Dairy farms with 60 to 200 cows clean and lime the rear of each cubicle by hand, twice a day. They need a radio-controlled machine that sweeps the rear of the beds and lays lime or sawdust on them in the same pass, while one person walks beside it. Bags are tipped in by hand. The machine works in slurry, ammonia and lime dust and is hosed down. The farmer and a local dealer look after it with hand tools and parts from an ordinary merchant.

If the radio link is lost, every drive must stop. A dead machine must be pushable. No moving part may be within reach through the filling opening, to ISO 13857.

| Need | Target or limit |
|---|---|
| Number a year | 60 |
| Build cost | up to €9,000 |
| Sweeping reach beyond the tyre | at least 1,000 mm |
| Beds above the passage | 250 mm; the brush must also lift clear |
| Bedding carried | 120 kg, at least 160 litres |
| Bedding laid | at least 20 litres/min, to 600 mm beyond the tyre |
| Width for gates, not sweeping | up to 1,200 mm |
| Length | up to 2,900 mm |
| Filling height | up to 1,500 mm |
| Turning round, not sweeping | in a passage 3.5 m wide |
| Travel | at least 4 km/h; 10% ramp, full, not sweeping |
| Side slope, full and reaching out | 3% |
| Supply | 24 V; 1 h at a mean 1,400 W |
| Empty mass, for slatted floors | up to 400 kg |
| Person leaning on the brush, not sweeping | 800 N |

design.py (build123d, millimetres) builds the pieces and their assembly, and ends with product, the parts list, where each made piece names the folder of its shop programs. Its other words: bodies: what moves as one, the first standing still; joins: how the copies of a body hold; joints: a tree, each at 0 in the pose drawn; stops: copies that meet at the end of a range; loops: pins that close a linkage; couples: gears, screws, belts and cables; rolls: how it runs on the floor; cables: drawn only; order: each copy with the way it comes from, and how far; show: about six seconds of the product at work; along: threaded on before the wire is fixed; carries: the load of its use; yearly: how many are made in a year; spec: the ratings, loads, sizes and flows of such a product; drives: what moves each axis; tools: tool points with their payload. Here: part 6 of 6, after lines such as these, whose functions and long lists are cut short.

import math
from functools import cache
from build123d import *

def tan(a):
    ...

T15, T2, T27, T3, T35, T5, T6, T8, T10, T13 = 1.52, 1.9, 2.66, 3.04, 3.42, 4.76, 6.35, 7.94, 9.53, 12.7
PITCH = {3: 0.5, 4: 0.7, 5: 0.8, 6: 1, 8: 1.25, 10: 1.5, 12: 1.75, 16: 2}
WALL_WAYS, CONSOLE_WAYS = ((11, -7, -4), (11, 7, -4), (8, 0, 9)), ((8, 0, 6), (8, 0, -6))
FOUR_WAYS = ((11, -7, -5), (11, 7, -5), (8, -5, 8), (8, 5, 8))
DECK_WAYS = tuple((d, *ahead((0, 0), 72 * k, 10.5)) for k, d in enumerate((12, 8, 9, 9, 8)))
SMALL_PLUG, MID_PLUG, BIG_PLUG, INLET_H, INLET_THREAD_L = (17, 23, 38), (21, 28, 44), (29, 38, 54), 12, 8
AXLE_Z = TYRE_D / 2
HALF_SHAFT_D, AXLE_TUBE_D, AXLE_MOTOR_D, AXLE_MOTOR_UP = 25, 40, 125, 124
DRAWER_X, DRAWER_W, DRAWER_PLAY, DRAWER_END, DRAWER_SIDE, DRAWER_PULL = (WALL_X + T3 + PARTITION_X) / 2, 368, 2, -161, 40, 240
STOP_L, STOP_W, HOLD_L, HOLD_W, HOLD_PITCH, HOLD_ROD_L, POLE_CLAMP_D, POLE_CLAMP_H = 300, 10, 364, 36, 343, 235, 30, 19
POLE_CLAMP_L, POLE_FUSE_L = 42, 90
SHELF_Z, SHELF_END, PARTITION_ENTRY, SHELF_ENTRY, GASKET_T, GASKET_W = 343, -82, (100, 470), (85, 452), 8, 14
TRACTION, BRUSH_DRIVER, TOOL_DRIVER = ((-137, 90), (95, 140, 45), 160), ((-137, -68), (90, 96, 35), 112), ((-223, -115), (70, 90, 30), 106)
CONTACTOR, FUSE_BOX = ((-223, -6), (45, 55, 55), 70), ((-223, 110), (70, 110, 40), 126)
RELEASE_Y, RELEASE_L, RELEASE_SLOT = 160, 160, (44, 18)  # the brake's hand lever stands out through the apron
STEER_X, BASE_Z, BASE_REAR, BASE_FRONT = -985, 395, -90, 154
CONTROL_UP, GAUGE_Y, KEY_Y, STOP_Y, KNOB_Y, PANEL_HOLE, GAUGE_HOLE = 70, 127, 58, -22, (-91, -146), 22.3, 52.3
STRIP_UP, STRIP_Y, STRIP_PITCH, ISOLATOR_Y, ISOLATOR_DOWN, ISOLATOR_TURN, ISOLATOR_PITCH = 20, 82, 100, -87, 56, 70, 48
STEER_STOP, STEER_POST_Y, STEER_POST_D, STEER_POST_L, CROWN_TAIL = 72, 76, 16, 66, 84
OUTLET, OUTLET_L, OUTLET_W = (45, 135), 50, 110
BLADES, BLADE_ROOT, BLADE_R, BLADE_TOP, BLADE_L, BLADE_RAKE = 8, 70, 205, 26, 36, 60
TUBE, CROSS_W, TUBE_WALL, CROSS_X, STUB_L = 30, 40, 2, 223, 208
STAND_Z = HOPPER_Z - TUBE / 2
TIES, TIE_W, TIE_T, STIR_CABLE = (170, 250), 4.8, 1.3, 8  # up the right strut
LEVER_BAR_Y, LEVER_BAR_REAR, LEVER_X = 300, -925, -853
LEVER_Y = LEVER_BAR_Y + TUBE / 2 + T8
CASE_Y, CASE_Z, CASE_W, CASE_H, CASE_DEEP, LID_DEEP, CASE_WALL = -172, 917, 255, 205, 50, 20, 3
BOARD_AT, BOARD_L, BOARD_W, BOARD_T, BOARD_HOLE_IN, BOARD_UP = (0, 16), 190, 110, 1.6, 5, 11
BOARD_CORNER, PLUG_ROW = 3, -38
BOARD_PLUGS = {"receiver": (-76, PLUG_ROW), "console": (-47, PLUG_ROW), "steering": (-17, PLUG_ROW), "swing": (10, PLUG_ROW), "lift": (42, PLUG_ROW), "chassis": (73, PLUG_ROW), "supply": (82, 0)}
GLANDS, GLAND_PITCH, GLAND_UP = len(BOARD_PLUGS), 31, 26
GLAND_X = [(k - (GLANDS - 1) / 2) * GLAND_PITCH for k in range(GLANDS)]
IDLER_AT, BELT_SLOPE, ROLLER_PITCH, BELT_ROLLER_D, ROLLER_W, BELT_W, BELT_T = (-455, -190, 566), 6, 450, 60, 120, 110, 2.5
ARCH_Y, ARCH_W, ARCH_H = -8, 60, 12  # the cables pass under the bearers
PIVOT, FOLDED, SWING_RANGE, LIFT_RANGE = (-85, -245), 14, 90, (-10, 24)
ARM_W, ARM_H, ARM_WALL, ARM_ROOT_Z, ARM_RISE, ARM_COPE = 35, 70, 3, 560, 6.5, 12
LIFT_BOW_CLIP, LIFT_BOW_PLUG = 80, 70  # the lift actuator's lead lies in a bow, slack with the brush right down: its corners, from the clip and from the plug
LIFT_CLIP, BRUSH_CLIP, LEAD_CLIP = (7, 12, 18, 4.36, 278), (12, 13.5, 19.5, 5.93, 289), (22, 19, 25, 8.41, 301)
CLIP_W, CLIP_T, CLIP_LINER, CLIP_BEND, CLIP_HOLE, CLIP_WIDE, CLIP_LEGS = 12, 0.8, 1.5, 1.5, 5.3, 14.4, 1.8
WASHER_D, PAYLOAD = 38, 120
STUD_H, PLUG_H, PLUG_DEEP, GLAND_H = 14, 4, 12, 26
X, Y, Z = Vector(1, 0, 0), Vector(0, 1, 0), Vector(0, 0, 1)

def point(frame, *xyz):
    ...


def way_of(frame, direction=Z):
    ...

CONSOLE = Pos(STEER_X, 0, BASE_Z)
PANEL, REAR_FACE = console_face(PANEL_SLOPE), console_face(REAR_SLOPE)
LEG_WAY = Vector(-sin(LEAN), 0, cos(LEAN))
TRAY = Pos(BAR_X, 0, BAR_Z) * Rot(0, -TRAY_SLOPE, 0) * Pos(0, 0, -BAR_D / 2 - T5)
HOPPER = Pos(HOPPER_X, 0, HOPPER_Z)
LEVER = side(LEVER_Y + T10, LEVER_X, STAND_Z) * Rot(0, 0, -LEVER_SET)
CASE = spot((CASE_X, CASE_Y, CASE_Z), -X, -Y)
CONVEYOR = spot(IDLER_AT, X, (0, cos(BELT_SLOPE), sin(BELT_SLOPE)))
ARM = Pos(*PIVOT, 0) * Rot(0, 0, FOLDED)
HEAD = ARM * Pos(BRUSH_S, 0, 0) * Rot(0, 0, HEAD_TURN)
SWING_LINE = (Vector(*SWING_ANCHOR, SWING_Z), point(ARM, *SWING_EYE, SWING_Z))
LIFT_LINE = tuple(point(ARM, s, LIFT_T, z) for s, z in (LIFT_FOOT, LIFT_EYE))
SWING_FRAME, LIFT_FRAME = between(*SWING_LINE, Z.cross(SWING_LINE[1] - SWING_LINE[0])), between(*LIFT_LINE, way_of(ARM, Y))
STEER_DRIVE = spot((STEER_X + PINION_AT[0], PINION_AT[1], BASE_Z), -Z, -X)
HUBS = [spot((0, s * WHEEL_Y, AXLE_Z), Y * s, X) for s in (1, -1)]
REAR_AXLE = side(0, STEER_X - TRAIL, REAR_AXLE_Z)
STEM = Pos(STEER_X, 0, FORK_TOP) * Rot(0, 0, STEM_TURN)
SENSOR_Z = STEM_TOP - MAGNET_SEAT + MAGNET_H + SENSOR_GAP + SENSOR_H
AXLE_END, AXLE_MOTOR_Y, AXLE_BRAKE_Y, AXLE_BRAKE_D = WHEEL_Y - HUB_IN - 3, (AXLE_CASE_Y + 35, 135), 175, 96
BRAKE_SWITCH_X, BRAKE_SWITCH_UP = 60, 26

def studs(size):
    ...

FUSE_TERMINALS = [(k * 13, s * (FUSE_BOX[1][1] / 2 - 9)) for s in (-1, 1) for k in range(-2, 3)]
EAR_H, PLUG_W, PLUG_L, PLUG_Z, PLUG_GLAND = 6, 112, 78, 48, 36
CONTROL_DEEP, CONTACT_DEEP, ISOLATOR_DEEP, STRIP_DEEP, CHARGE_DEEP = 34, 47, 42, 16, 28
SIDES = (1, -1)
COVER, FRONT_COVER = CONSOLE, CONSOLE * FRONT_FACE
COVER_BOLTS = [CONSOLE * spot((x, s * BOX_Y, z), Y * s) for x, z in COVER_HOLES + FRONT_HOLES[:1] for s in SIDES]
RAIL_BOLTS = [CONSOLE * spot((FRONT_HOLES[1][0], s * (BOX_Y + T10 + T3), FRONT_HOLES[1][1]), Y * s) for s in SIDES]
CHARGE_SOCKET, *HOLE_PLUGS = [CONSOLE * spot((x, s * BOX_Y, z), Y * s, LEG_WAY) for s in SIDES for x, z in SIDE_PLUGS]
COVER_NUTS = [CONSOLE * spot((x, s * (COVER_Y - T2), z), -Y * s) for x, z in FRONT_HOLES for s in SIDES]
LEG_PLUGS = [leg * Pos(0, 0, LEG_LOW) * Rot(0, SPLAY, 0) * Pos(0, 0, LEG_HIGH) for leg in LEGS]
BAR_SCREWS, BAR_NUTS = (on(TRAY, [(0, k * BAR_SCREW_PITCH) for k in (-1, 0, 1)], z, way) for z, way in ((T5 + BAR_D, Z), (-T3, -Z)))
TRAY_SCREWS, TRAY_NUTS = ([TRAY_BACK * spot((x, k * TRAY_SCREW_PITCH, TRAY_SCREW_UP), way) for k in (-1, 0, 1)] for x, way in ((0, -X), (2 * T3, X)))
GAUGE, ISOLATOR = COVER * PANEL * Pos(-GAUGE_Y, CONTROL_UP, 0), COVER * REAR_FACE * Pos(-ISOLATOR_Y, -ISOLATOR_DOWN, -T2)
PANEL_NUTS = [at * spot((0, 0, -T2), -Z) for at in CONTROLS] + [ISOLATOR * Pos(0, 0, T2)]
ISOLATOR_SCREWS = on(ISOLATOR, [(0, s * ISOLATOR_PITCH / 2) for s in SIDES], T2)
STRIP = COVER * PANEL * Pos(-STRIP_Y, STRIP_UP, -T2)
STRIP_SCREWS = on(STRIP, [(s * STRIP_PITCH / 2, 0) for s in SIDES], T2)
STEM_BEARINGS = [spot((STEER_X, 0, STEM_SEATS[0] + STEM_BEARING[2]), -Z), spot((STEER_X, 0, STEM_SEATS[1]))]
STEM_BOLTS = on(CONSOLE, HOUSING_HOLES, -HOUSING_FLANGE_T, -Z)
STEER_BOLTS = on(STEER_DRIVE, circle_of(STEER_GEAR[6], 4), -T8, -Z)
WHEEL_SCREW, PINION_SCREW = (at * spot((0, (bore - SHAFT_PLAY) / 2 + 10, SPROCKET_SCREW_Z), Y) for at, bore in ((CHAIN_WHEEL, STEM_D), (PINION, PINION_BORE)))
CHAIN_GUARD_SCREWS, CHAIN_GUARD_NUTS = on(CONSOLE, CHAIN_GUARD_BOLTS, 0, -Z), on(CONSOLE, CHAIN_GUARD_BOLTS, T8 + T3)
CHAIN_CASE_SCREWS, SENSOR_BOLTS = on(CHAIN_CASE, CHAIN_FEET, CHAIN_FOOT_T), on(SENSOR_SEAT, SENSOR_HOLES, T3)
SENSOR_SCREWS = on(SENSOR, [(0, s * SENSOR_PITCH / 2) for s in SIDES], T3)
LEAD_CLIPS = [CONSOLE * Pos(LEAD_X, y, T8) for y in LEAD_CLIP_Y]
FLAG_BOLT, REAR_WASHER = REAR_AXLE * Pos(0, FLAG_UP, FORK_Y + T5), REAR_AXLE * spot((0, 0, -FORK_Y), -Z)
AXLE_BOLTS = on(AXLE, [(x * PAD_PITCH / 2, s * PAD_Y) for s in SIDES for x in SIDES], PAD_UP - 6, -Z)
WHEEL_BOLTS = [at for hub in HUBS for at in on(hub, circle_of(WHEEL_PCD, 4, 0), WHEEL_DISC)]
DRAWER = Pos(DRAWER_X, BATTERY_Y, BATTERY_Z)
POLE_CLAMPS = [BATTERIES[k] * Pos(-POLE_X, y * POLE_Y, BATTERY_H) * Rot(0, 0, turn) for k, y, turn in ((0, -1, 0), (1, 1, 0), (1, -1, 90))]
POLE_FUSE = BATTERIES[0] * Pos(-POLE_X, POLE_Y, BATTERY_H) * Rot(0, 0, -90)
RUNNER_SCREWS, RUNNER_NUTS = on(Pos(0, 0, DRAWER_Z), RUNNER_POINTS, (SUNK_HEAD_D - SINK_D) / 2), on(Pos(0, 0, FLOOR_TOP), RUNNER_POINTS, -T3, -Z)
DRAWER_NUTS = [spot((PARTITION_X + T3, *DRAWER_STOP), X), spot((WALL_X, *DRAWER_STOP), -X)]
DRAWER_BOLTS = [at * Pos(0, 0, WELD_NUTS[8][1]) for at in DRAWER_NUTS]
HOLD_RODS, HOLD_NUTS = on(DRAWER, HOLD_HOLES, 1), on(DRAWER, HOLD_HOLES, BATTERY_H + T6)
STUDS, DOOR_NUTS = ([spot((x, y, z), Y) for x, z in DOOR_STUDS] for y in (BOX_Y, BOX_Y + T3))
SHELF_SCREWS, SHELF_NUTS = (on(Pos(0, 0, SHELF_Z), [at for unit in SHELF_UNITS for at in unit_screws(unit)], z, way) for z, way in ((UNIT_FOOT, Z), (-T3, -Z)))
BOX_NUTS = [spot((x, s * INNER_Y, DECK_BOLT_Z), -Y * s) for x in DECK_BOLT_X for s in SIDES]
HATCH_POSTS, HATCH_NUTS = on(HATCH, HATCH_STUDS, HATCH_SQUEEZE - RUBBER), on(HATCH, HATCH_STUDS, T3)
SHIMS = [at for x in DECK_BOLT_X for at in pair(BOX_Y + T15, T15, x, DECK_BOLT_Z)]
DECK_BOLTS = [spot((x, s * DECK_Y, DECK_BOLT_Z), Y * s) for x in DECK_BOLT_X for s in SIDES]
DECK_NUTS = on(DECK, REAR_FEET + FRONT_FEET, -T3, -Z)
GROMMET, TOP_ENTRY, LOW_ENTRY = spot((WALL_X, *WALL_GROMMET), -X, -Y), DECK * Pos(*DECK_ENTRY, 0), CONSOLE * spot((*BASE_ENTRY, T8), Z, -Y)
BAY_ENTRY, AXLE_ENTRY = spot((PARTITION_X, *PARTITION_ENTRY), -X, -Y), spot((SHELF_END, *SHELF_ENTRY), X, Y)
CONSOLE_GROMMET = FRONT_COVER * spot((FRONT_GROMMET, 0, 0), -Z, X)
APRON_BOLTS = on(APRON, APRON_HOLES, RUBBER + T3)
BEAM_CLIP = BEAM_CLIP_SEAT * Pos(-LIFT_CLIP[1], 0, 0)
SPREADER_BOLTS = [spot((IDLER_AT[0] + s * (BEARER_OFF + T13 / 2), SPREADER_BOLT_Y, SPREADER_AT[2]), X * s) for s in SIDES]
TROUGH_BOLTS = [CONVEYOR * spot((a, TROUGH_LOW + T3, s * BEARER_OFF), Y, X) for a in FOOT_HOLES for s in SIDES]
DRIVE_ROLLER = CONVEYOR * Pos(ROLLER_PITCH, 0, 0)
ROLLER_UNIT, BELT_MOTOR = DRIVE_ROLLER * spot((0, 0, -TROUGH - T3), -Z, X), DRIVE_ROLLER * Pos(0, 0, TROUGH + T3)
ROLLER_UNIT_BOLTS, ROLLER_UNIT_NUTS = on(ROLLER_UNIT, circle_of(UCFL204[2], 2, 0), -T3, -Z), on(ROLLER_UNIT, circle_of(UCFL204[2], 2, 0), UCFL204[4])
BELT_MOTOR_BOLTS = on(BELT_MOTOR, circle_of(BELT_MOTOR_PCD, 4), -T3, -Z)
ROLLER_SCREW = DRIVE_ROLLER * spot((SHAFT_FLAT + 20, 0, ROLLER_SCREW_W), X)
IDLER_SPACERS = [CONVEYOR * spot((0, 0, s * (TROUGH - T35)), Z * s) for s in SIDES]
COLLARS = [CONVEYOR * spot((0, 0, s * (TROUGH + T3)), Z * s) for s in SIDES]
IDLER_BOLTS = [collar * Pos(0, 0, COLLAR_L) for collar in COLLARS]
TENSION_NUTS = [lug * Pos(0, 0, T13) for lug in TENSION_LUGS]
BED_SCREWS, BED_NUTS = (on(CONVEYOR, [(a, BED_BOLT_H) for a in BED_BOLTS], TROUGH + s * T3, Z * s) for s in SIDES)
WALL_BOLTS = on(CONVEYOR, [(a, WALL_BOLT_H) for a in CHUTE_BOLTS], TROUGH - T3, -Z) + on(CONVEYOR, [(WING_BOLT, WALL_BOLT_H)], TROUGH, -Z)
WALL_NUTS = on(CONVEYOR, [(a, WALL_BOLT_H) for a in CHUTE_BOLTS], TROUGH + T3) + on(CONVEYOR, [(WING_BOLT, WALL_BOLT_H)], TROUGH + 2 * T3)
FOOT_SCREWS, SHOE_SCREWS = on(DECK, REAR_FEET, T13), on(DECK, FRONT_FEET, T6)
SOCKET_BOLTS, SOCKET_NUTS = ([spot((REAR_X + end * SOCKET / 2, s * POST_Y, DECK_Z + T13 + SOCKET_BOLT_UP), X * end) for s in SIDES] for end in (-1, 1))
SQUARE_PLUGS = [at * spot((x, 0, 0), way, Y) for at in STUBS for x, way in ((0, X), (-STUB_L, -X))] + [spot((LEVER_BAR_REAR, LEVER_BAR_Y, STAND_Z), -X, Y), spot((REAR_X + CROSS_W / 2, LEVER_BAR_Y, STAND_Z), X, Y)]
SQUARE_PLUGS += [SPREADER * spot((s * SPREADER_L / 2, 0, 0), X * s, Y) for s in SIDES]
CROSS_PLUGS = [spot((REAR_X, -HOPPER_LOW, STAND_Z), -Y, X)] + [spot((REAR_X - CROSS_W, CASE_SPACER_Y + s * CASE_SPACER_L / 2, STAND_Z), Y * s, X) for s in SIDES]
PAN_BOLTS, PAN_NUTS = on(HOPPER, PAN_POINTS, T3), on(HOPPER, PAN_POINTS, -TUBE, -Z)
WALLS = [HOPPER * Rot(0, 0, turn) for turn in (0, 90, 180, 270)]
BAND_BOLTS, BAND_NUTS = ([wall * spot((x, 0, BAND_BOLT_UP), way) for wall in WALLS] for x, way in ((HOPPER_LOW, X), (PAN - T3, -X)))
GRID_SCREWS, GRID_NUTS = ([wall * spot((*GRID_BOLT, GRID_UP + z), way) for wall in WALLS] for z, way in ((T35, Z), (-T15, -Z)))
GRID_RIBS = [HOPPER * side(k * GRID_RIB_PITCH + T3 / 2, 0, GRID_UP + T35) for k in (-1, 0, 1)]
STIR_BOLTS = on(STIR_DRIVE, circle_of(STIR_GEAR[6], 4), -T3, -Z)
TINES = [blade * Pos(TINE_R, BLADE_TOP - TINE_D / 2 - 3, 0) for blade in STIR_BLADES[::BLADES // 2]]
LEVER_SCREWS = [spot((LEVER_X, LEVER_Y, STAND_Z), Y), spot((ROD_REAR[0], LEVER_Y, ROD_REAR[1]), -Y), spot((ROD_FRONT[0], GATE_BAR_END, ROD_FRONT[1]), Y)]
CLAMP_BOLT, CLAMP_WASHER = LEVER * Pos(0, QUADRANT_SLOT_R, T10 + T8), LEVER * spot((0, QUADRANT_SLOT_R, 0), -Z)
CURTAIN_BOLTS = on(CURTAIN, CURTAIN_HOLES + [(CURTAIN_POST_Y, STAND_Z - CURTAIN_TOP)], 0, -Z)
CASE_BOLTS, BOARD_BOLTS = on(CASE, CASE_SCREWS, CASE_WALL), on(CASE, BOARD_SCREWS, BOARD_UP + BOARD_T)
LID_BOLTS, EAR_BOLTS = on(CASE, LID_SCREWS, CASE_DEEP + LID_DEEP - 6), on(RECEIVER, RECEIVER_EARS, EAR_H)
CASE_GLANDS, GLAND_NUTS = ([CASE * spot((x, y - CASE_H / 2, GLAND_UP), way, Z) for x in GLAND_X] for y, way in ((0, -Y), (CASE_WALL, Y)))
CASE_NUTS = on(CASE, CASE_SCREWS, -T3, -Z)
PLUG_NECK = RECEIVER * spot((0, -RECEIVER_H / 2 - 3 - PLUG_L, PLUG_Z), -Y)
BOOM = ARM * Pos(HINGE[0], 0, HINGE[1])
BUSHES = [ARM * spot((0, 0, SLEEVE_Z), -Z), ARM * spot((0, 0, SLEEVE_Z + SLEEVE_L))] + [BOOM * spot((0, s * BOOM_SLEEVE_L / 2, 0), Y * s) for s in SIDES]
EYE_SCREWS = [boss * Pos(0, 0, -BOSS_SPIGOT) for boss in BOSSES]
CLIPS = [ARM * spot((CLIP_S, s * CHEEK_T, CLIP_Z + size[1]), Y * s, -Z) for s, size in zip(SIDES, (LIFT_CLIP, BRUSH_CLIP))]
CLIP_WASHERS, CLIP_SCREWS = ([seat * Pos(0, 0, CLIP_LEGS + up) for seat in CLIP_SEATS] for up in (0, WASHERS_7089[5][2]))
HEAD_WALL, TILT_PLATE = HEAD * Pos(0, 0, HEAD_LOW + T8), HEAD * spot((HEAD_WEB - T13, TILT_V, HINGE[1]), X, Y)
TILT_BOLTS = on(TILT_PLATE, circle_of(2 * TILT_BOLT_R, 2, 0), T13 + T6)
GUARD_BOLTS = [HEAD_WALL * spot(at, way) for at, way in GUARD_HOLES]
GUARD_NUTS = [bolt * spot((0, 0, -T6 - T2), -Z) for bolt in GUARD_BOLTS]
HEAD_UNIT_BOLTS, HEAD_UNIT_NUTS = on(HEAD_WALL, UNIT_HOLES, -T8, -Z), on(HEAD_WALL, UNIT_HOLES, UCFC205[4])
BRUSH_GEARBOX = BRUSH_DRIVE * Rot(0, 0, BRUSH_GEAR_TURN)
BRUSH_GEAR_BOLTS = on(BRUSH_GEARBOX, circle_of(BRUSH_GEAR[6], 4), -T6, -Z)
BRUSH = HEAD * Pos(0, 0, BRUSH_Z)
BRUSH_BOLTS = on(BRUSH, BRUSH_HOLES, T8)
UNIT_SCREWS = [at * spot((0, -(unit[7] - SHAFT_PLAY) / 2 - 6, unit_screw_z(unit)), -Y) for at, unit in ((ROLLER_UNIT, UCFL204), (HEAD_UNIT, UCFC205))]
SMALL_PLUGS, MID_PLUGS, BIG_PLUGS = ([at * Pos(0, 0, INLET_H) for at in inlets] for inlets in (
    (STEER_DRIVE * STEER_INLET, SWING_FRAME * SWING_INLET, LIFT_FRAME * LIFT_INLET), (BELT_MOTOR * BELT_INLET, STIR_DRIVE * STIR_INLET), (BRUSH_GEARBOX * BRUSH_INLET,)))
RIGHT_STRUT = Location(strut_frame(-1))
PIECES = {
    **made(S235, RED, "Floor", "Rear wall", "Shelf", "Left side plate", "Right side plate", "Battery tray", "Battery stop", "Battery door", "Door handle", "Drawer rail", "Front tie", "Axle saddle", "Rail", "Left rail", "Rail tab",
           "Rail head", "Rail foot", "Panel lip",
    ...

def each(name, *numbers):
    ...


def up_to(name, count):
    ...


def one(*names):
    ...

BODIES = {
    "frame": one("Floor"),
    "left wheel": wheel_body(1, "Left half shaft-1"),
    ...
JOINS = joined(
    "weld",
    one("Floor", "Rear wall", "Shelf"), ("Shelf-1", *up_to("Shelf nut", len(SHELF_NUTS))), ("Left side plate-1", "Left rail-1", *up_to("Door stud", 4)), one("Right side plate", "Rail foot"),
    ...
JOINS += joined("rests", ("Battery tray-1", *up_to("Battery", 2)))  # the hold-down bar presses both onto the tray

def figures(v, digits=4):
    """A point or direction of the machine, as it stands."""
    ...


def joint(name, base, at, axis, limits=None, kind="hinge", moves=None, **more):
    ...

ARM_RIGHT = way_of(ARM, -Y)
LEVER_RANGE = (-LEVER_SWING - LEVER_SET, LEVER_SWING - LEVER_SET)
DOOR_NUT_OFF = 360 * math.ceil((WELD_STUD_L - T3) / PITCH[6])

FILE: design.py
JOINTS = [
    joint("left wheel", "frame", HUBS[0].position, Y), joint("right wheel", "frame", HUBS[1].position, Y),
    joint("steer", "frame", CONSOLE.position, Z, (-STEER_STOP, STEER_STOP), moves="fork"), joint("rear wheel", "fork", REAR_AXLE.position, Y), joint("pinion", "frame", STEER_DRIVE.position, Z),
    joint("swing", "frame", (*PIVOT, ARM_ROOT_Z), -Z, (0, SWING_RANGE), moves="arm"),
    joint("lift", "arm", BOOM.position, ARM_RIGHT, LIFT_RANGE, moves="boom", after={"swing": 0}),
    joint("brush", "boom", HEAD_WALL.position, Z),
    joint("swing barrel", "frame", SWING_LINE[0], Z), joint("swing rod", "swing barrel", SWING_LINE[1], way_of(SWING_FRAME), kind="slide"),
    joint("lift barrel", "arm", LIFT_LINE[0], ARM_RIGHT), joint("lift rod", "lift barrel", LIFT_LINE[1], way_of(LIFT_FRAME), kind="slide"),
    joint("stirrer", "frame", HOPPER.position, Z), joint("belt", "frame", DRIVE_ROLLER.position, X, moves="drive roller"), joint("idler", "frame", IDLER_AT, X),
    joint("lever", "frame", (LEVER_X, LEVER_Y, STAND_Z), Y, LEVER_RANGE, holds_by=["Gate lever-1", "Quadrant-1"]),
    joint("gate rod", "lever", LEVER_SCREWS[1].position, Y), joint("gate", "frame", point(HOPPER, 0, OUTLET[1], -T35 / 2), X, kind="slide"),
    *[joint(f"door nut {k}", "frame", at.position, Y, (0, DOOR_NUT_OFF), kind="screw", pitch=PITCH[6], comes_out=True) for k, at in enumerate(DOOR_NUTS, 1)],
    joint("drawer", "frame", DRAWER.position, Y, (0, DRAWER_PULL), kind="slide", after={f"door nut {k}": DOOR_NUT_OFF for k in range(1, len(DOOR_NUTS) + 1)}),
]
STOPS = [{"joint": name, "at": at, "between": between} for name, at, between in (
    *[("lever", end, one("Clamp bolt", "Quadrant")) for end in LEVER_RANGE], *[("steer", s * STEER_STOP, ["Fork crown-1", f"Steering stop-{k}"]) for k, s in zip((1, 2), SIDES)],
    ("drawer", 0, one("Battery door", "Left side plate")), ("drawer", DRAWER_PULL, one("Battery tray", "Drawer stop bolt")))]
LOOPS = [{"between": [a, b], "at": figures(at), "axis": figures(axis)}
         for a, b, at, axis in (("swing rod", "arm", SWING_LINE[1], Z), ("lift rod", "boom", LIFT_LINE[1], ARM_RIGHT), ("gate rod", "gate", LEVER_SCREWS[2].position, Y))]


def drive(name, fixed, moving, rated, peak, speed, brake=False):
    return {"joint": name, "by": one(fixed, moving), "rated": rated, "peak": peak, "speed": speed, "brake": brake}


# Full, it tips at 0.18 g (10 degrees) with the arm out and at 0.3 g folded, so the board limits the travel speed v from the angle sensor and the arm's potentiometer,
#   and the steering waits until the speed has fallen: v^2 tan(steer) / 985 mm stays under 0.12 g folded (2.3 km/h at full lock) and 0.06 g with the arm out (1.6 km/h).
#   With the arm out it makes 2.5 km/h at most, and 1 km/h in reverse. The tilt sensor reads slope and cornering together: at 0.2 g folded, 0.12 g with the arm out, it only creeps.
# The peaks are what the controllers' current limits allow. The actuators' end switches are set to the ranges of swing and lift.
DRIVES = [
    drive("left wheel", "Transaxle housing", "Left half shaft", 90, 135, 360, True), drive("right wheel", "Transaxle housing", "Right half shaft", 90, 135, 360, True),
    drive("steer", "Steering gearbox", "Steering output", 48, 54, 30, True),
    drive("swing", "Swing actuator", "Swing actuator rod", 250, 275, 6, True), drive("lift", "Lift actuator", "Lift actuator rod", 445, 530, 2.3, True),
    drive("brush", "Brush gearbox", "Brush output", 42, 62, 720), drive("stirrer", "Stirrer gearbox", "Stirrer output", 120, 180, 90), drive("belt", "Belt motor", "Belt motor shaft", 2.1, 2.6, 7200),
]


# ---------------------------------------------------------------- order of assembly
def put(names, way=None, travel=80, **more):
    names = [name if name[0] == "@" or name[-1].isdigit() else f"{name}-1" for name in ([names] if isinstance(names, str) else names)]
    return [{"put": names, **({"from": figures(way), "travel": travel} if way else {}), **more}]


def route(names, *moves):
    """A way in of several straight moves, listed from the place outward."""
    return put(names, path=[figures(move) for move in moves])


def fit(name, places, travel=40, first=1):
    """Copies that come along their own z; those that come the same way share a step."""
    ways = {}
    for k, at in enumerate(places, first):
        ways.setdefault(tuple(round(c, 4) for c in way_of(at)), []).append(f"{name}-{k}")
    return [step for way, names in ways.items() for step in put(names, way, travel)]


def both(name, travel=80):
    return put(f"{name}-1", Y, travel) + put(f"{name}-2", -Y, travel)


def aside(name, *steps):
    return [{"group": name, "steps": sum(steps, [])}]


def group(name, way, travel, *steps):
    return aside(name, *steps) + put(f"@{name}", way, travel)


def bearing_unit(name, k, at):
    return put([f"{name} bearing housing-{k}", f"{name} bearing ring-{k}"], way_of(at), 50)


def unit_screw(k):
    return fit("Bearing set screw", UNIT_SCREWS[k - 1:k], 10, k)


def plugs(first):
    return fit("Tube plug", SQUARE_PLUGS[first - 1:first + 1], 20, first)


FORWARD, LEFT, PANEL_OUT, HEAD_OUT = way_of(ARM, X), way_of(ARM, Y), way_of(PANEL), way_of(HEAD, X)
ORDER = sum([
    # chassis, welded in a jig
    put("Floor"), put("Rear wall", -X), group("shelf", X, 200, put("Shelf"), fit("Shelf nut", SHELF_NUTS)), put("Left side plate", Y), put("Right side plate", -Y),
    put(["Front tie", *up_to("Axle saddle", 2)], X, 200), fit("Box nut", BOX_NUTS, 20), put("Left rail", Y), put("Rail foot", -Y), both("Rail"), both("Rail head"), fit("Door stud", STUDS),
    put(up_to("Drawer rail", 2), Z, 300), fit("Drawer stop nut", DRAWER_NUTS, 20),

    put(up_to("Console side", 2), Z), put("Steering base", -Z), put(up_to("Steering stop", 2), -Z), put(up_to("Handlebar leg", 2), LEG_WAY, 200), put("Handlebar", LEG_WAY), put("Tray seat", way_of(TRAY, -Z), 30),
    fit("Leg plug", LEG_PLUGS), fit("Side plug", HOLE_PLUGS, 15), put("Base entry", Z), put("Wall screw", -X, 20),
    put(up_to("Drawer runner", 2), Y, 420), fit("Runner screw", RUNNER_SCREWS), fit("Runner nut", RUNNER_NUTS),
    # steering
    group("steering head", -Z, 100, put("Stem bearing housing"), *[put([f"Stem outer ring-{k}", f"Stem bearing ring-{k}"], way_of(at), 30) for k, at in enumerate(STEM_BEARINGS, 1)]),
    fit("Stem bearing bolt", STEM_BOLTS),
    group("fork", -Z, 160, put("Fork crown"), put(["Left fork leg", "Right fork leg"], -Z), put("Steering stem", Z), put("Stem magnet", Z)), put("Stem spacer", Z, 60),
    put(["Steering gearbox", "Steering motor", "Steering output"], -Z), fit("Steering bolt", STEER_BOLTS), fit("Small motor plug", SMALL_PLUGS[:1], 15),
    put("Stem key", way_of(STEM, X), 20), put(["Chain wheel", "Pinion"], Z, 60), put("Stem circlip", Z, 20), fit("Sprocket screw", [WHEEL_SCREW, PINION_SCREW], 15), put("Chain", in_place="opened"),
    put("Chain case", Z, 100), fit("Chain case screw", CHAIN_CASE_SCREWS),
    group("sensor", Z, 120, put("Sensor bracket"), put("Angle sensor", -Z, 30), fit("Sensor screw", SENSOR_SCREWS)), fit("Sensor bolt", SENSOR_BOLTS),
    *[put([f"Lead cable clip-{k}", f"Lead clip liner-{k}"], Z, 40) for k in (1, 2)], fit("Clip washer", CLIP_WASHERS[3:], 20, 4), fit("Clip screw", CLIP_SCREWS[3:], 20, 4),
    put(["Rear rim", "Rear tyre", "Rear wheel bearings", "Rear inner rings"], -X, 300), put(up_to("Wheel spacer", 2), -Z, 200),
    group("rear axle", -Y, 190, put("Rear pin"), put("Pin flag", -Y)), fit("Flag bolt", [FLAG_BOLT]), put("Rear washer", Y, 40), put("Rear nut", Y, 40),
    # transaxle and drive wheels
    put(["Transaxle housing", "Transaxle motor", "Transaxle brake", "Brake switch", "Left half shaft", "Right half shaft"], X, 200), fit("Axle bolt", AXLE_BOLTS),
    *[group(f"hub {k}", Y * s, 80, put(f"Hub-{k}"), put(f"Hub flange-{k}", Y * s)) + put(f"End washer-{k}", Y * s) + put(f"End bolt-{k}", Y * s) + put(f"Hub cap-{k}", Y * s)
      + put([f"Drive rim-{k}", f"Drive tyre-{k}", f"Tyre valve-{k}"], Y * s, 200) for k, s in zip((1, 2), SIDES)], fit("Wheel bolt", WHEEL_BOLTS, 100),
    # power
    put(["Traction controller", "Brush controller", "Tool controller", "Main contactor", "Fuse box"], Z, 200), fit("Shelf screw", SHELF_SCREWS), put("Grommet", -X, 20), put("Bay entry", -X, 10), put("Shelf entry", X, 10),
    put("Charge socket", Y, 50), put("Charge nut", -Y, 40),
    # console and tray
    group("front cover", way_of(FRONT_COVER, -Z), 150, put("Front cover"), fit("Cover nut", COVER_NUTS), put("Console grommet", way_of(CONSOLE_GROMMET))),
    group("console cover", way_of(PANEL), 120, put("Console cover"), put("Panel lip", PANEL_OUT), put(each("Cover tab", 1, 2), -PANEL_OUT), put(each("Cover tab", 3, 4), -way_of(REAR_FACE)),
          put(["Stop button body", "Stop button head"], PANEL_OUT), put(["Key switch", *up_to("Speed knob", 2)], PANEL_OUT), put(["Battery gauge", "Gauge face"], PANEL_OUT), put("Gauge ring", -PANEL_OUT),
          put("Isolator", -way_of(REAR_FACE)), fit("Isolator screw", ISOLATOR_SCREWS), fit("Panel nut", PANEL_NUTS, 60), put("Stop button contacts", -PANEL_OUT), put("Isolator cap", way_of(REAR_FACE)),
          put("Isolator key", way_of(REAR_FACE), turn={"at": figures(ISOLATOR.position), "axis": figures(way_of(ISOLATOR)), "angle": ISOLATOR_TURN}), put("Terminal strip", -PANEL_OUT), fit("Strip screw", STRIP_SCREWS)),
    put(each("Cover shim", 1, 2), PANEL_OUT, 35), put(each("Cover shim", 3, 4), way_of(REAR_FACE), 35), put(each("Cover shim", 5, 6, 7, 8), way_of(FRONT_COVER, -Z), 55),
    fit("Cover bolt", COVER_BOLTS), both("Rail tab"), fit("Rail bolt", RAIL_BOLTS),
    aside("chain guard", put("Chain guard"), fit("Chain guard nut", CHAIN_GUARD_NUTS, 20), both("Chain guard end")),
    route("@chain guard", X * 70, Z * 500), fit("Chain guard bolt", CHAIN_GUARD_SCREWS),
    group("tray", way_of(TRAY, -X), 100, put("Tray"), put("Tray back", way_of(TRAY, -X), 100), fit("Tray screw", TRAY_SCREWS), fit("Tray nut", TRAY_NUTS)), fit("Bar screw", BAR_SCREWS, 50), fit("Bar nut", BAR_NUTS),
    # deck
    group("deck", Z, 100, put("Deck"), put("Deck end", X), fit("Deck nut", DECK_NUTS), fit("Hatch stud", HATCH_POSTS), put("Cross beam", Z), put("Beam rib", -X), put("Side beam", Z, 200), put("Beam cap", -FORWARD),
          put("Beam gusset", Z, 100), put("Pivot bracket", -LEFT), put(up_to("Pivot rib", 2), -LEFT), put(up_to("Conveyor bearer", 2), Z), put("Deck entry", Z), put("Bay gasket", -Z)),
    put(up_to("Deck shim", len(SHIMS)), -Z, 40), fit("Deck bolt", DECK_BOLTS), put("Apron", X), put("Apron strip", X), fit("Apron bolt", APRON_BOLTS),
    group("anchor", Z, 190, put("Anchor plate"), put(["Anchor boss", "Anchor pin"], Z, 200)), put("Anchor washer", -Z, 40), put("Anchor nut", -Z, 40), put("Shear bolt", Z, 30), put("Shear nut", -Z, 40),
    # conveyor
    group("conveyor", Z, 100, put("Conveyor rear wall"), put("Belt bed", X), fit("Bed nut", BED_NUTS), put("Tension lug-2", -X), put("Roller guard", X, 150), put("Belt pan", X, 150), bearing_unit("Roller", 1, ROLLER_UNIT),
          fit("Roller bearing bolt", ROLLER_UNIT_BOLTS, 150), fit("Roller bearing nut", ROLLER_UNIT_NUTS), put("Belt", X, 150),
          group("idler", X, 150, put("Idler roller"), put("Idler axle", X, 150), *[put([f"Idler outer ring-{k}", f"Idler inner ring-{k}"], X * s) for k, s in zip((1, 2), SIDES)],
                fit("Idler spacer", IDLER_SPACERS)),
          group("belt drive", X, 200, put("Conveyor front wall"), put("Tension lug", X), put(["Belt motor", "Belt motor shaft"], X), fit("Belt motor bolt", BELT_MOTOR_BOLTS),
                put("Drive roller", -X), fit("Roller screw", [ROLLER_SCREW]), fit("Motor plug", MID_PLUGS[:1], 15)),
          fit("Bed bolt", BED_SCREWS), unit_screw(1), fit("Tension collar", COLLARS), fit("Idler bolt", IDLER_BOLTS), fit("Tension nut", TENSION_NUTS), *[route(f"Tension screw-{k}", way_of(CONVEYOR, X) * 90, X * 100 * s) for k, s in zip((1, 2), SIDES)],
          group("chute", Z, 120, put("Chute"), put("Chute wall", -Y)), put("Deflector", X), fit("Wall bolt", WALL_BOLTS, 25), fit("Wall nut", WALL_NUTS)),
    fit("Conveyor bolt", TROUGH_BOLTS, 320),
    group("spreader", -Y, 100, put("Spreader tube"), put(up_to("Spreader lug", 2), Y), put(up_to("Spreader rod", 2), Z), plugs(7)), fit("Spreader bolt", SPREADER_BOLTS),
    # hopper stand
    *[group(f"socket {k}", Z, 100, put(f"Stand foot-{k}"), put(f"Stand socket-{k}", Z)) for k in (1, 2)], fit("Foot bolt", FOOT_SCREWS),
    group("rear stand", Z, 200, put("Rear cross tube"), put(each("Crush sleeve", 3, 4), Z), put(up_to("Stand post", 2), -Z), put("Lever bar", Y), put("Quadrant", Y), put(["Case spacer", "Curtain post"], -X), put("Case plate", -X),
          fit("Case nut", CASE_NUTS, 10), fit("Cross tube plug", CROSS_PLUGS, 14), plugs(5)), fit("Socket bolt", SOCKET_BOLTS, 80), fit("Socket nut", SOCKET_NUTS),
    group("front stand", Z, 200, put("Front cross tube"), put(each("Crush sleeve", 1, 2), Z), both("Side stub"), put(["Left strut", "Right strut"], -Z), put(up_to("Strut shoe", 2), -Z), plugs(1), plugs(3)),
    route(up_to("Shoe bolt", 4), Z * 200, X * 500), put(up_to("Cable tie", len(TIES)), in_place="tied"),
    # hopper
    group("hopper floor", Z, 200, put("Hopper floor"), put(up_to("Gate guide", 2), -Z), put(up_to("Gate keeper", 2), -Z),
          group("gate", -X, 380, put("Gate"), put("Gate hanger", -Z), put("Gate bar", -X)),
          put(["Stirrer gearbox", "Stirrer motor", "Stirrer output"], -Z), fit("Stirrer bolt", STIR_BOLTS), fit("Motor plug", MID_PLUGS[1:], 15, 2),
          group("stirrer", Z, 80, put("Stirrer hub"), put("Stirrer disc", Z), put(up_to("Stirrer blade", BLADES), -Z), put(up_to("Stirrer tine", len(TINES)), Z)), put("End washer-4", Z), put("End bolt-4", Z)),
    fit("Floor bolt", PAN_BOLTS, 60), route(each("Floor nut", 1, 2), -Z * 60, X * 400), route(each("Floor nut", 3, 4), -Z * 60, -X * 600),
    group("hopper", Z, 300, put("Hopper wall-1"), *[put(f"Hopper wall-{k}", way_of(WALLS[k - 1], X)) for k in (2, 3, 4)], put("Curtain rail", -X),
          *[group(f"grid tab {k}", Z, 200, put(f"Grid tab-{k}"), put(f"Grid nut-{k}", way_of(WALLS[k - 1], -X))) for k in (1, 2, 3, 4)]),
    fit("Band bolt", BAND_BOLTS, 14), fit("Band nut", BAND_NUTS, 20), group("grid", Z, 200, put("Guard grid"), put(up_to("Grid rib", len(GRID_RIBS)), Z)),
    fit("Grid screw", GRID_SCREWS), put("Curtain", -X, 60), fit("Curtain bolt", CURTAIN_BOLTS),
    group("lever", Y, 80, put("Gate lever"), put("Lever grip", -Y), put("Grip plug-1", way_of(LEVER, X)), put("Grip plug-2", way_of(LEVER, -X))),
    fit("Clamp bolt", [CLAMP_BOLT]), fit("Clamp washer", [CLAMP_WASHER]), fit("Clamp knob", [CLAMP_WASHER]), put("Gate rod", -Z), fit("Lever screw", LEVER_SCREWS),
    # control box
    group("control box", -X, 60, put("Control box"), fit("Cable gland", CASE_GLANDS), route(up_to("Gland nut", GLANDS), Z * 7, -X * 60), put("Control board", -X), fit("Board screw", BOARD_BOLTS, 60)),
    fit("Box screw", CASE_BOLTS, 60), put("Control box lid", -X), fit("Lid screw", LID_BOLTS), put(["Receiver", *up_to("Receiver lid screw", 4), "Receiver plug", "Plug gland"], -X, 60), fit("Receiver screw", EAR_BOLTS, 100),
    # arm, head and brush
    group("arm", -LEFT, 150, put("Swing sleeve"), put("Inner arm", FORWARD), put("Block back", FORWARD), put("Block cheek-1", LEFT), put("Block cheek-2", -LEFT), put("Block lid", Z), put("Actuator jaw", Z),
          put(["Lift lug", "Pin keeper"], LEFT, 100), put(["Lift tie", "Pin boss"], LEFT, 100), fit("Bush", BUSHES[:2])),
    put("Swing pin", Z, 170), put("Pin washer-1", -Z, 30), put("Pin nut-1", -Z, 30),
    group("boom", FORWARD, 160, put("Outer arm"), put("Boom sleeve", LEFT), put("Boom boss", LEFT), put("Tilt plate", HEAD_OUT), fit("Bush", BUSHES[2:], first=3)),
    put("Lift pin", LEFT, 100), put("Pin washer-2", -LEFT), put("Pin nut-2", -LEFT),
    put(["Lift actuator", "Lift actuator rod"], LEFT), put(["Swing actuator", "Swing actuator screw", "Swing actuator rod"], FORWARD, 160), fit("Eye screw", EYE_SCREWS, 75), put("Actuator pin", Z, 70),
    route("Actuator washer", -Z * 18, FORWARD * 130), route("Actuator nut", -Z * 15, FORWARD * 130),
    route(["Lift cable clip", "Lift clip liner"], LEFT * 20, FORWARD * 300), put(["Brush cable clip", "Brush clip liner"], -LEFT, 30), put(["Swing cable clip", "Swing clip liner"], -X, 30),
    fit("Clip washer", CLIP_WASHERS[:3], 20), fit("Clip screw", CLIP_SCREWS[:3], 20), fit("Small motor plug", SMALL_PLUGS[1:], 15, 2),
    group("head", HEAD_OUT, 100, put("Head wall"), put("Head top", Z), put("Head bottom", -Z), put(["Brush gearbox", "Brush motor", "Brush output"], Z, 100), fit("Brush gearbox bolt", BRUSH_GEAR_BOLTS, 170),
          route(["Brush bearing housing", "Brush bearing ring"], Z * 20, HEAD_OUT * 160), route(up_to("Brush bearing nut", 4), Z * 30, HEAD_OUT * 200), fit("Brush bearing bolt", HEAD_UNIT_BOLTS)),
    fit("Tilt bolt", TILT_BOLTS, 30), fit("Brush plug", BIG_PLUGS, 15),
    group("brush shaft", -Z, 280, put("Brush shaft"), put("Brush flange", -Z)), put("Brush key", Z, 80), put("End washer-3", Z), put("End bolt-3", Z), unit_screw(2),
    aside("head guard", put("Head guard"), fit("Guard nut", GUARD_NUTS, 15)), route("@head guard", way_of(HEAD, X - Y) * 24, HEAD_OUT * 160),
    fit("Guard bolt", GUARD_BOLTS), put(["Brush disc", "Bristles"], -Z, 60), fit("Brush bolt", BRUSH_BOLTS, 32),
    # The hatch and the batteries come last, as they go first in service.
    route("Hatch gasket", Z * 18, Y * 500), route("Deck hatch", Z * 16, Y * 500), fit("Hatch nut", HATCH_NUTS, 15),
    group("drawer", Y, 420, put("Battery tray"), put(up_to("Battery stop", 2), Z), put("Battery door", Y), put("Door handle", Y), put(up_to("Hold-down rod", 2), Z), put(up_to("Battery", 2), Z, 260),
          put("Hold-down bar", Z), fit("Hold-down nut", HOLD_NUTS), put([*up_to("Pole clamp", 3), "Main fuse"], Z, 30)), fit("Drawer stop bolt", DRAWER_BOLTS, 20), fit("Door nut", DOOR_NUTS, 20),
], [])


# ---------------------------------------------------------------- cables
def cable(d, path, finish="black rubber"):
    """Along a path of corners, each rounded as widely as its legs allow. A body's name in the path takes over the corners that follow it."""
    body, corners = "frame", []
    for item in path:
        if isinstance(item, str):
            body = item
        else:
            corners.append((body, Vector(item)))
    legs = [b - a for (_, a), (_, b) in zip(corners, corners[1:])]
    ways = [leg.normalized() for leg in legs]
    turns = [0, *[tan(a.get_angle(b) / 2) for a, b in zip(ways, ways[1:])], 0]
    radii = [leg.length / max(a + b, 1e-6) for leg, a, b in zip(legs, turns, turns[1:])]
    through = []
    for (body, at), turn, before, after, *room in zip(corners, turns, ways[:1] + ways, ways + ways[-1:], radii[:1] + radii, radii + radii[-1:]):
        for place, way in ((at - before * min(room) * turn, before), (at + after * min(room) * turn, after)):
            if not through or math.dist(figures(place), through[-1][1]) > 3:
                through.append([body, figures(place, 1), figures(way)])
    through[-1][1] = figures(corners[-1][1], 1)
    return {"d": d, "finish": finish, "through": through}


def along(frame, *points):
    return [point(frame, *p) for p in points]


def unit_top(unit, x, y, up=0):
    return Vector(unit[0][0] + x, unit[0][1] + y, SHELF_Z + unit[1][2] + up)


def stud(unit, s, way=Z):
    """Where a lug leaves the stud on side s of a unit on the shelf."""
    return unit_top(unit, 0, s * studs(unit[1])[0][1], STUD_H / 2) + way * (STUD_H / 2 if way == Z else 6)


def terminal(k):
    return unit_top(FUSE_BOX, *FUSE_TERMINALS[k], STUD_H)


def rising(at, z):
    """Straight up from a terminal to the height z."""
    return [at, Vector(at.X, at.Y, z)]


def falling(at, z):
    return rising(at, z)[::-1]


def through(entry, way, *heights):
    """In line with one way of a cable entry, at these heights over its face."""
    return along(entry, *[(*way[1:], z) for z in heights])


def into(plug, size, run):
    """The last straight of a cable, to its motor plug."""
    return along(plug, (0, 0, size[2] + run), (0, 0, size[2]))


def through_clip(clip, size, before, after):
    return along(clip, *[(0, run, CLIP_T + CLIP_LINER + size[0] / 2) for run in (before, math.copysign(CLIP_WIDE / 2, before), math.copysign(CLIP_WIDE / 2, after), after)])


def from_pole(clamp, *runs, length=POLE_CLAMP_L):
    return along(clamp, *[(length - POLE_CLAMP_D / 2 + run, 0, POLE_CLAMP_H / 2) for run in (0, *runs)])


def from_box(plug, z):
    """From a plug of the board, out through its gland and down to the height z."""
    x, low = GLAND_X[list(BOARD_PLUGS).index(plug)], -CASE_H / 2
    start = Vector(*BOARD_AT, BOARD_UP + BOARD_T + 5) + BOARD_PLUGS[plug]
    return along(CASE, start, (x, BOARD_AT[1] + PLUG_ROW - 34, GLAND_UP), (x, low + 4, GLAND_UP), (x, low - GLAND_H, GLAND_UP), (x, z - CASE_Z, GLAND_UP))


# Four cables run side by side past the right rear post and under the conveyor: the corners of their middle, and the way to their left
TRUNK = (((-785, -207, 680), Y), ((-720, -203, 570), Y), ((-635, -198, 524), Y - 0.8 * X), ((-595, ARCH_Y, 515), Y - 0.9 * X), ((-550, ARCH_Y, 515), Y), ((-362, ARCH_Y, 515), Y))


def trunk(plug, lane):
    return [*from_box(plug, 750), *[Vector(at) + left * lane for at, left in TRUNK]]


def panel_lead(k, y, deep):
    x = STRIP_PITCH * (k - 2) / 7 - STRIP_Y
    return cable(4, along(COVER * PANEL, (x, STRIP_UP, -T2 - STRIP_DEEP), (x, STRIP_UP, -34 - 5 * k), (-y, CONTROL_UP - 14, -deep - 30), (-y, CONTROL_UP, -deep - 14), (-y, CONTROL_UP, -deep)))


def clipped_lead(lane):
    """One of the two battery leads in the console, from left to right through both clips."""
    return [point(clip, lane * LEAD_CLIP[0] / 4, run, CLIP_T + CLIP_LINER + LEAD_CLIP[0] / 2) for clip, runs in zip(LEAD_CLIPS, ((45, 8), (-8,))) for run in runs]


def under_console(low, wall):
    """From a way of the entry in the steering base to one of the grommet in the rear wall."""
    start = through(LOW_ENTRY, low, 8, -12, -73)
    return [*start, (-815, start[0].Y, 330 + 2 * (low[2] + 5)), *through(GROMMET, wall, 50 + wall[2], 10, -10)]


def isolator_lead(s, *heights):
    return along(ISOLATOR, *[(s * 13, y, -ISOLATOR_DEEP - STUD_H / 2) for y in heights])


# Supply: two 12 V 105 Ah batteries in series, 24 V, 60 A mean and 148 A with every motor at its rating, on 25 mm2. The 150 A fuse lies in the link between them,
#   so it is in every loop; all four poles are covered, and neither is joined to the chassis. Isolator and contactor lie in the plus lead.
#   Switched 24 V (behind the contactor): traction controller 90 A; and through the fuse box, brush controller and tool controller (each a 50 A fuse, 10 mm2), board (15 A, 2 x 2.5 mm2).
#   Control 24 V (before the contactor, 5 A fuse, a core of the chassis cable): key, receiver, gauge, contactor coil; 5 V 1 A from the board's regulator: processor, sensors, knobs.
#   Charging (before the contactor, 20 A fuse, 2.5 mm2): the socket in the console's left side; its third pole locks the traction controller while the charger is plugged in.
# Stop loop: key, stop button, the receiver's safety relay, the switch on the brake's hand release and the processor's switch in series with the contactor's coil.
#   Open, all motors lose power and the spring brake closes; with the release latched the machine can be pushed, but not driven.
# Axle motor (60 A) and brake: traction controller, two 25 mm2 leads and a brake lead. Brush motor (40 A): brush controller, 2 x 6 mm2.
# Belt (16 A) and stirrer (20 A, 30 A to start) motors: tool controller, 2 x 2.5 mm2 each. The board reverses a stirrer that has stalled.
# Steering motor (3 A), swing actuator (6 A) with its potentiometer, lift actuator (3 A): the board's three bridges, 1 mm2, glands 3, 4 and 5. Each motor's cable ends in a plug.
# Stop button, key, two speed knobs, gauge and angle sensor: terminal strip, then gland 2. Receiver: gland 1. Board's supply: gland 7.
# Set values for the controllers, the brake switch and the coil: chassis cable, gland 6.
# The angle sensor gives 0.5 to 4.5 V and the arm's potentiometer 0.9 to 4.1 V; a broken or shorted wire reads outside that, and the processor opens the stop loop.
# The pack's two leads lie in loops that unroll with the drawer. In the console both are clipped to the base, and a loop at their end lets the cover come off.
CABLES = [
    cable(11, ["drawer", *from_pole(POLE_FUSE, length=POLE_FUSE_L), *along(DRAWER, (10, 138, 229.5), (10, 45, 235), (10, -38, 235)), *from_pole(POLE_CLAMPS[2], 40)[::-1]]),
    cable(11, ["drawer", *from_pole(POLE_CLAMPS[0], 30), "frame", (-586, 8, 452), (-505, 8, 458), *through(GROMMET, WALL_WAYS[1], -135), *under_console(FOUR_WAYS[1], WALL_WAYS[1])[::-1],
               *through(LOW_ENTRY, FOUR_WAYS[1], 58), (-1051.5, 153, 419), *clipped_lead(1)[1:], (-1051.5, -174, 416.3), (-1025, -174, 524), *isolator_lead(-1, 66, 5)]),
    cable(11, [*isolator_lead(1, 5, 44), (-1062.5, -178, 512), (-1062.5, -172, 416.3), *clipped_lead(-1)[:0:-1], (-1062.5, 167, 419), *through(LOW_ENTRY, FOUR_WAYS[0], 58), *under_console(FOUR_WAYS[0], WALL_WAYS[0]),
               (-560, 107, 474), (-450, 107, 482), *through(BAY_ENTRY, WALL_WAYS[1], 36, 8, -8, -100), stud(CONTACTOR, 1, X) + X * 48, stud(CONTACTOR, 1, X)]),
    cable(11, ["drawer", *from_pole(POLE_CLAMPS[1], 45), "frame", (-395, -93, 445), (-395, 107, 448), *through(BAY_ENTRY, WALL_WAYS[0], 32, 8, -8, -60), *falling(stud(TRACTION, 1), 466)]),
    cable(11, [stud(CONTACTOR, -1, X), stud(TRACTION, -1, -Y) + (0, -47, 12), stud(TRACTION, -1, -Y)], "red rubber"),
    cable(8, [*rising(terminal(1), 428), (-245, -20, 428), *falling(stud(TOOL_DRIVER, 1), 428)], "red rubber"),
    cable(10, [*rising(terminal(2), 458), *falling(stud(CONTACTOR, -1), 458)], "red rubber"),
    cable(5, [*rising(terminal(3), 434), *falling(stud(CONTACTOR, 1), 434)], "red rubber"),
    cable(8, [*rising(terminal(4), 432), *falling(stud(BRUSH_DRIVER, -1), 432)], "red rubber"),
    cable(10, [terminal(9) + (4, 0, -3), stud(TRACTION, 1, -X)]),
    cable(10, [stud(BRUSH_DRIVER, 1, X), stud(BRUSH_DRIVER, 1, X) + (34, 0, 10), stud(TRACTION, 1, X) + (34, 0, 4), stud(TRACTION, 1, X)]),
    cable(8, [stud(TOOL_DRIVER, -1, X), stud(TOOL_DRIVER, -1, X) + (48, 0, 6), stud(BRUSH_DRIVER, 1, -X) - X * 28, stud(BRUSH_DRIVER, 1, -X)]),
    cable(8, [*along(CHARGE_SOCKET, (0, 0, -CHARGE_DEEP), (0, 0, -CHARGE_DEEP - 30)), (-975, 137, 495), *through(LOW_ENTRY, FOUR_WAYS[2], 85), *under_console(FOUR_WAYS[2], WALL_WAYS[2]),
              (-560, 100, 487), (-450, 100, 495), *through(BAY_ENTRY, WALL_WAYS[2], 70, 8, -8, -42), *falling(terminal(7), 486)]),
    *[cable(11, [unit_top(TRACTION, 0, SHELF_ENTRY[0] + way[1] - TRACTION[0][1]), *through(AXLE_ENTRY, way, TRACTION[0][0] - SHELF_END, -8, 8, 48), (SHELF_END + 48, SHELF_ENTRY[0] + way[1], 394)]) for way in FOUR_WAYS[:2]],
    cable(8, [unit_top(TRACTION, -13, 0), *through(AXLE_ENTRY, FOUR_WAYS[3], -68, -8, 8, 60), *falling(Vector(0, 150, AXLE_Z + AXLE_MOTOR_UP + AXLE_BRAKE_D / 2), 460)]),
    cable(8, [unit_top(CONTACTOR, 16, 0), (-207, -6, 475), *through(AXLE_ENTRY, FOUR_WAYS[2], -70, -8, 8, 105), *falling(Vector(BRAKE_SWITCH_X, RELEASE_Y, AXLE_Z + AXLE_MOTOR_UP + BRAKE_SWITCH_UP), 430)]),
    cable(BRUSH_CLIP[0], [*rising(unit_top(BRUSH_DRIVER, 20, -15), 465), *through(TOP_ENTRY, DECK_WAYS[0], -46, -8, 5, 45), (-150, -205, 630), "arm", point(ARM, 110, -42, 652), *through_clip(CLIPS[1], BRUSH_CLIP, -45, 55),
                          "boom", point(ARM, 560, -48, 672), *along(BRUSH_GEARBOX, (-135, 165, 75), (-65, 235, 114)), *into(BIG_PLUGS[0], BIG_PLUG, 42)]),
    cable(8, [*rising(unit_top(TOOL_DRIVER, 25, 0), 405), *through(TOP_ENTRY, DECK_WAYS[1], -45, -8, 5, 75), *into(MID_PLUGS[0], MID_PLUG, 60)]),
    cable(STIR_CABLE, [*rising(unit_top(TOOL_DRIVER, 25, -40), 405), *through(TOP_ENTRY, DECK_WAYS[4], -60, -8, 5, 95), (-262, -125, 607),
                       *along(RIGHT_STRUT, *[(x, (TUBE + STIR_CABLE) / 2, 0) for x in (TIES[0] - 55, TIES[0] - TIE_W, TIES[1] + TIE_W, TIES[1] + 35)]), *into(MID_PLUGS[1], MID_PLUG, 45)]),
    cable(8, [*from_box("receiver", 680), (-835, -85, 570), (-904, -150, 590), *along(PLUG_NECK, (0, 0, PLUG_GLAND + 50), (0, 0, PLUG_GLAND))]),
    cable(8, [*from_box("console", 720), (-800, -110, 560), (-825, -20, 560), *through(CONSOLE_GROMMET, CONSOLE_WAYS[0], 60, 5, -8, -45), (-985, 55, 520), *along(STRIP, (-42, 0, -70), (-42, 0, -STRIP_DEEP))]),
    cable(8, [*from_box("steering", 730), (-885, -125, 665), (-935, -140, 590), (-885, -135, 520), (-825, -75, 520), (-800, 10, 540), *through(CONSOLE_GROMMET, CONSOLE_WAYS[1], 75, 5, -8, -52),
              (-930, 60, 515), (-912, 110, 490), *through(LOW_ENTRY, FOUR_WAYS[3], 60, 8, -12, -44), *into(SMALL_PLUGS[0], SMALL_PLUG, 56)]),
    cable(LIFT_CLIP[0], [*trunk("swing", 15), (-300, 7, 515), (-260, 5, 536), (-80, 5, 536), (20, 10, 520), (52, 20, 610), (58, 150, 585), *through_clip(BEAM_CLIP, LIFT_CLIP, 40, -30), (45, 350, 665), (0, 350, 690),
                         "swing barrel", *into(SMALL_PLUGS[1], SMALL_PLUG, 95)]),
    cable(LIFT_CLIP[0], [*trunk("lift", 6), (-300, -2, 515), (-230, -30, 545), (-130, -130, 590), (-115, -210, 650), "arm", *along(ARM, (10, -10, 657), (190, 28, 666)), *through_clip(CLIPS[0], LIFT_CLIP, 35, -LIFT_BOW_CLIP),
                         "lift barrel", *into(SMALL_PLUGS[2], SMALL_PLUG, LIFT_BOW_PLUG)]),
    cable(9, [*trunk("chassis", -4), (-305, -12, 515), (-245, -45, 590), *through(TOP_ENTRY, DECK_WAYS[3], 85, 5, -8, -70), *falling(unit_top(TOOL_DRIVER, -20, -38), 405)]),
    cable(9, [*trunk("supply", -15), (-315, -23, 515), (-262, -60, 565), *through(TOP_ENTRY, DECK_WAYS[2], 62, 5, -8, -52), *falling(terminal(0), 452)]),

    cable(5, [(STEER_X, 0, SENSOR_Z), (STEER_X, 0, SENSOR_Z + 50), *along(STRIP, (48, 0, -28), (48, 0, -STRIP_DEEP))]),
    *[cable(5, [(*a, 360), (*b, 360)]) for a, b in (((-188, -90), (-182, -90)), ((-165, -20), (-165, 20)), ((-238, -70), (-238, -33.5)), ((-238, 21.5), (-238, 55)))],  # set values, coil and control 24 V
    *[panel_lead(k, y, deep) for k, (y, deep) in enumerate(((GAUGE_Y, 40), (KEY_Y, CONTROL_DEEP), (STOP_Y, CONTACT_DEEP), *[(y, CONTROL_DEEP) for y in KNOB_Y]))],
]

product = {
    "name": "Radio-controlled cubicle sweeper and bedder",
    "yearly": 60,
    "pieces": PIECES,
    "bodies": BODIES,
    "joins": JOINS,
    "joints": JOINTS,
    "stops": STOPS,
    "loops": LOOPS,
    "couples": [{"follows": "pinion", "drive": "steer", "between": one("Pinion", "Chain wheel"), "belt": "Chain-1"},
                {"follows": "idler", "drive": "belt", "between": one("Idler roller", "Drive roller"), "belt": "Belt-1"}],
    "rolls": {"along": figures(X), "wheels": [["left wheel", "Drive tyre-1"], ["right wheel", "Drive tyre-2"], ["rear wheel", "Rear tyre-1"]]},
    "drives": DRIVES,
    "tools": [{"on": "Brush disc-1", "at": figures(BRUSH.position), "payload_kg": 2},  # muck that clings to the brush
              {"on": "Hopper floor-1", "at": figures(point(HOPPER, 0, 0, 200)), "payload_kg": PAYLOAD}],
    "carries": [{"on": ["Hopper floor-1"], "newtons": 10 * PAYLOAD}],
    "cables": CABLES,
    "order": ORDER,
    "show": [{"move": {"swing": 0, "lift": 12, "lever": 15}, "seconds": 0.7}, {"move": {"swing": 0, "lift": 12, "steer": -30, "roll": 200}, "seconds": 0.8},
             {"move": {"swing": 75, "lift": 12, "steer": 20, "roll": 400}, "seconds": 1.5},
             {"move": {"swing": 75, "lift": -6, "steer": 0, "roll": 550, "brush": 240}, "seconds": 1},
             {"move": {"roll": 1500, "brush": 1680, "stirrer": 225, "belt": 3600}, "seconds": 2.5, "steady": True}],
    "spec": {"grams": 315000, "volts": 24, "watts": 1400, "run_hours": 1},
}
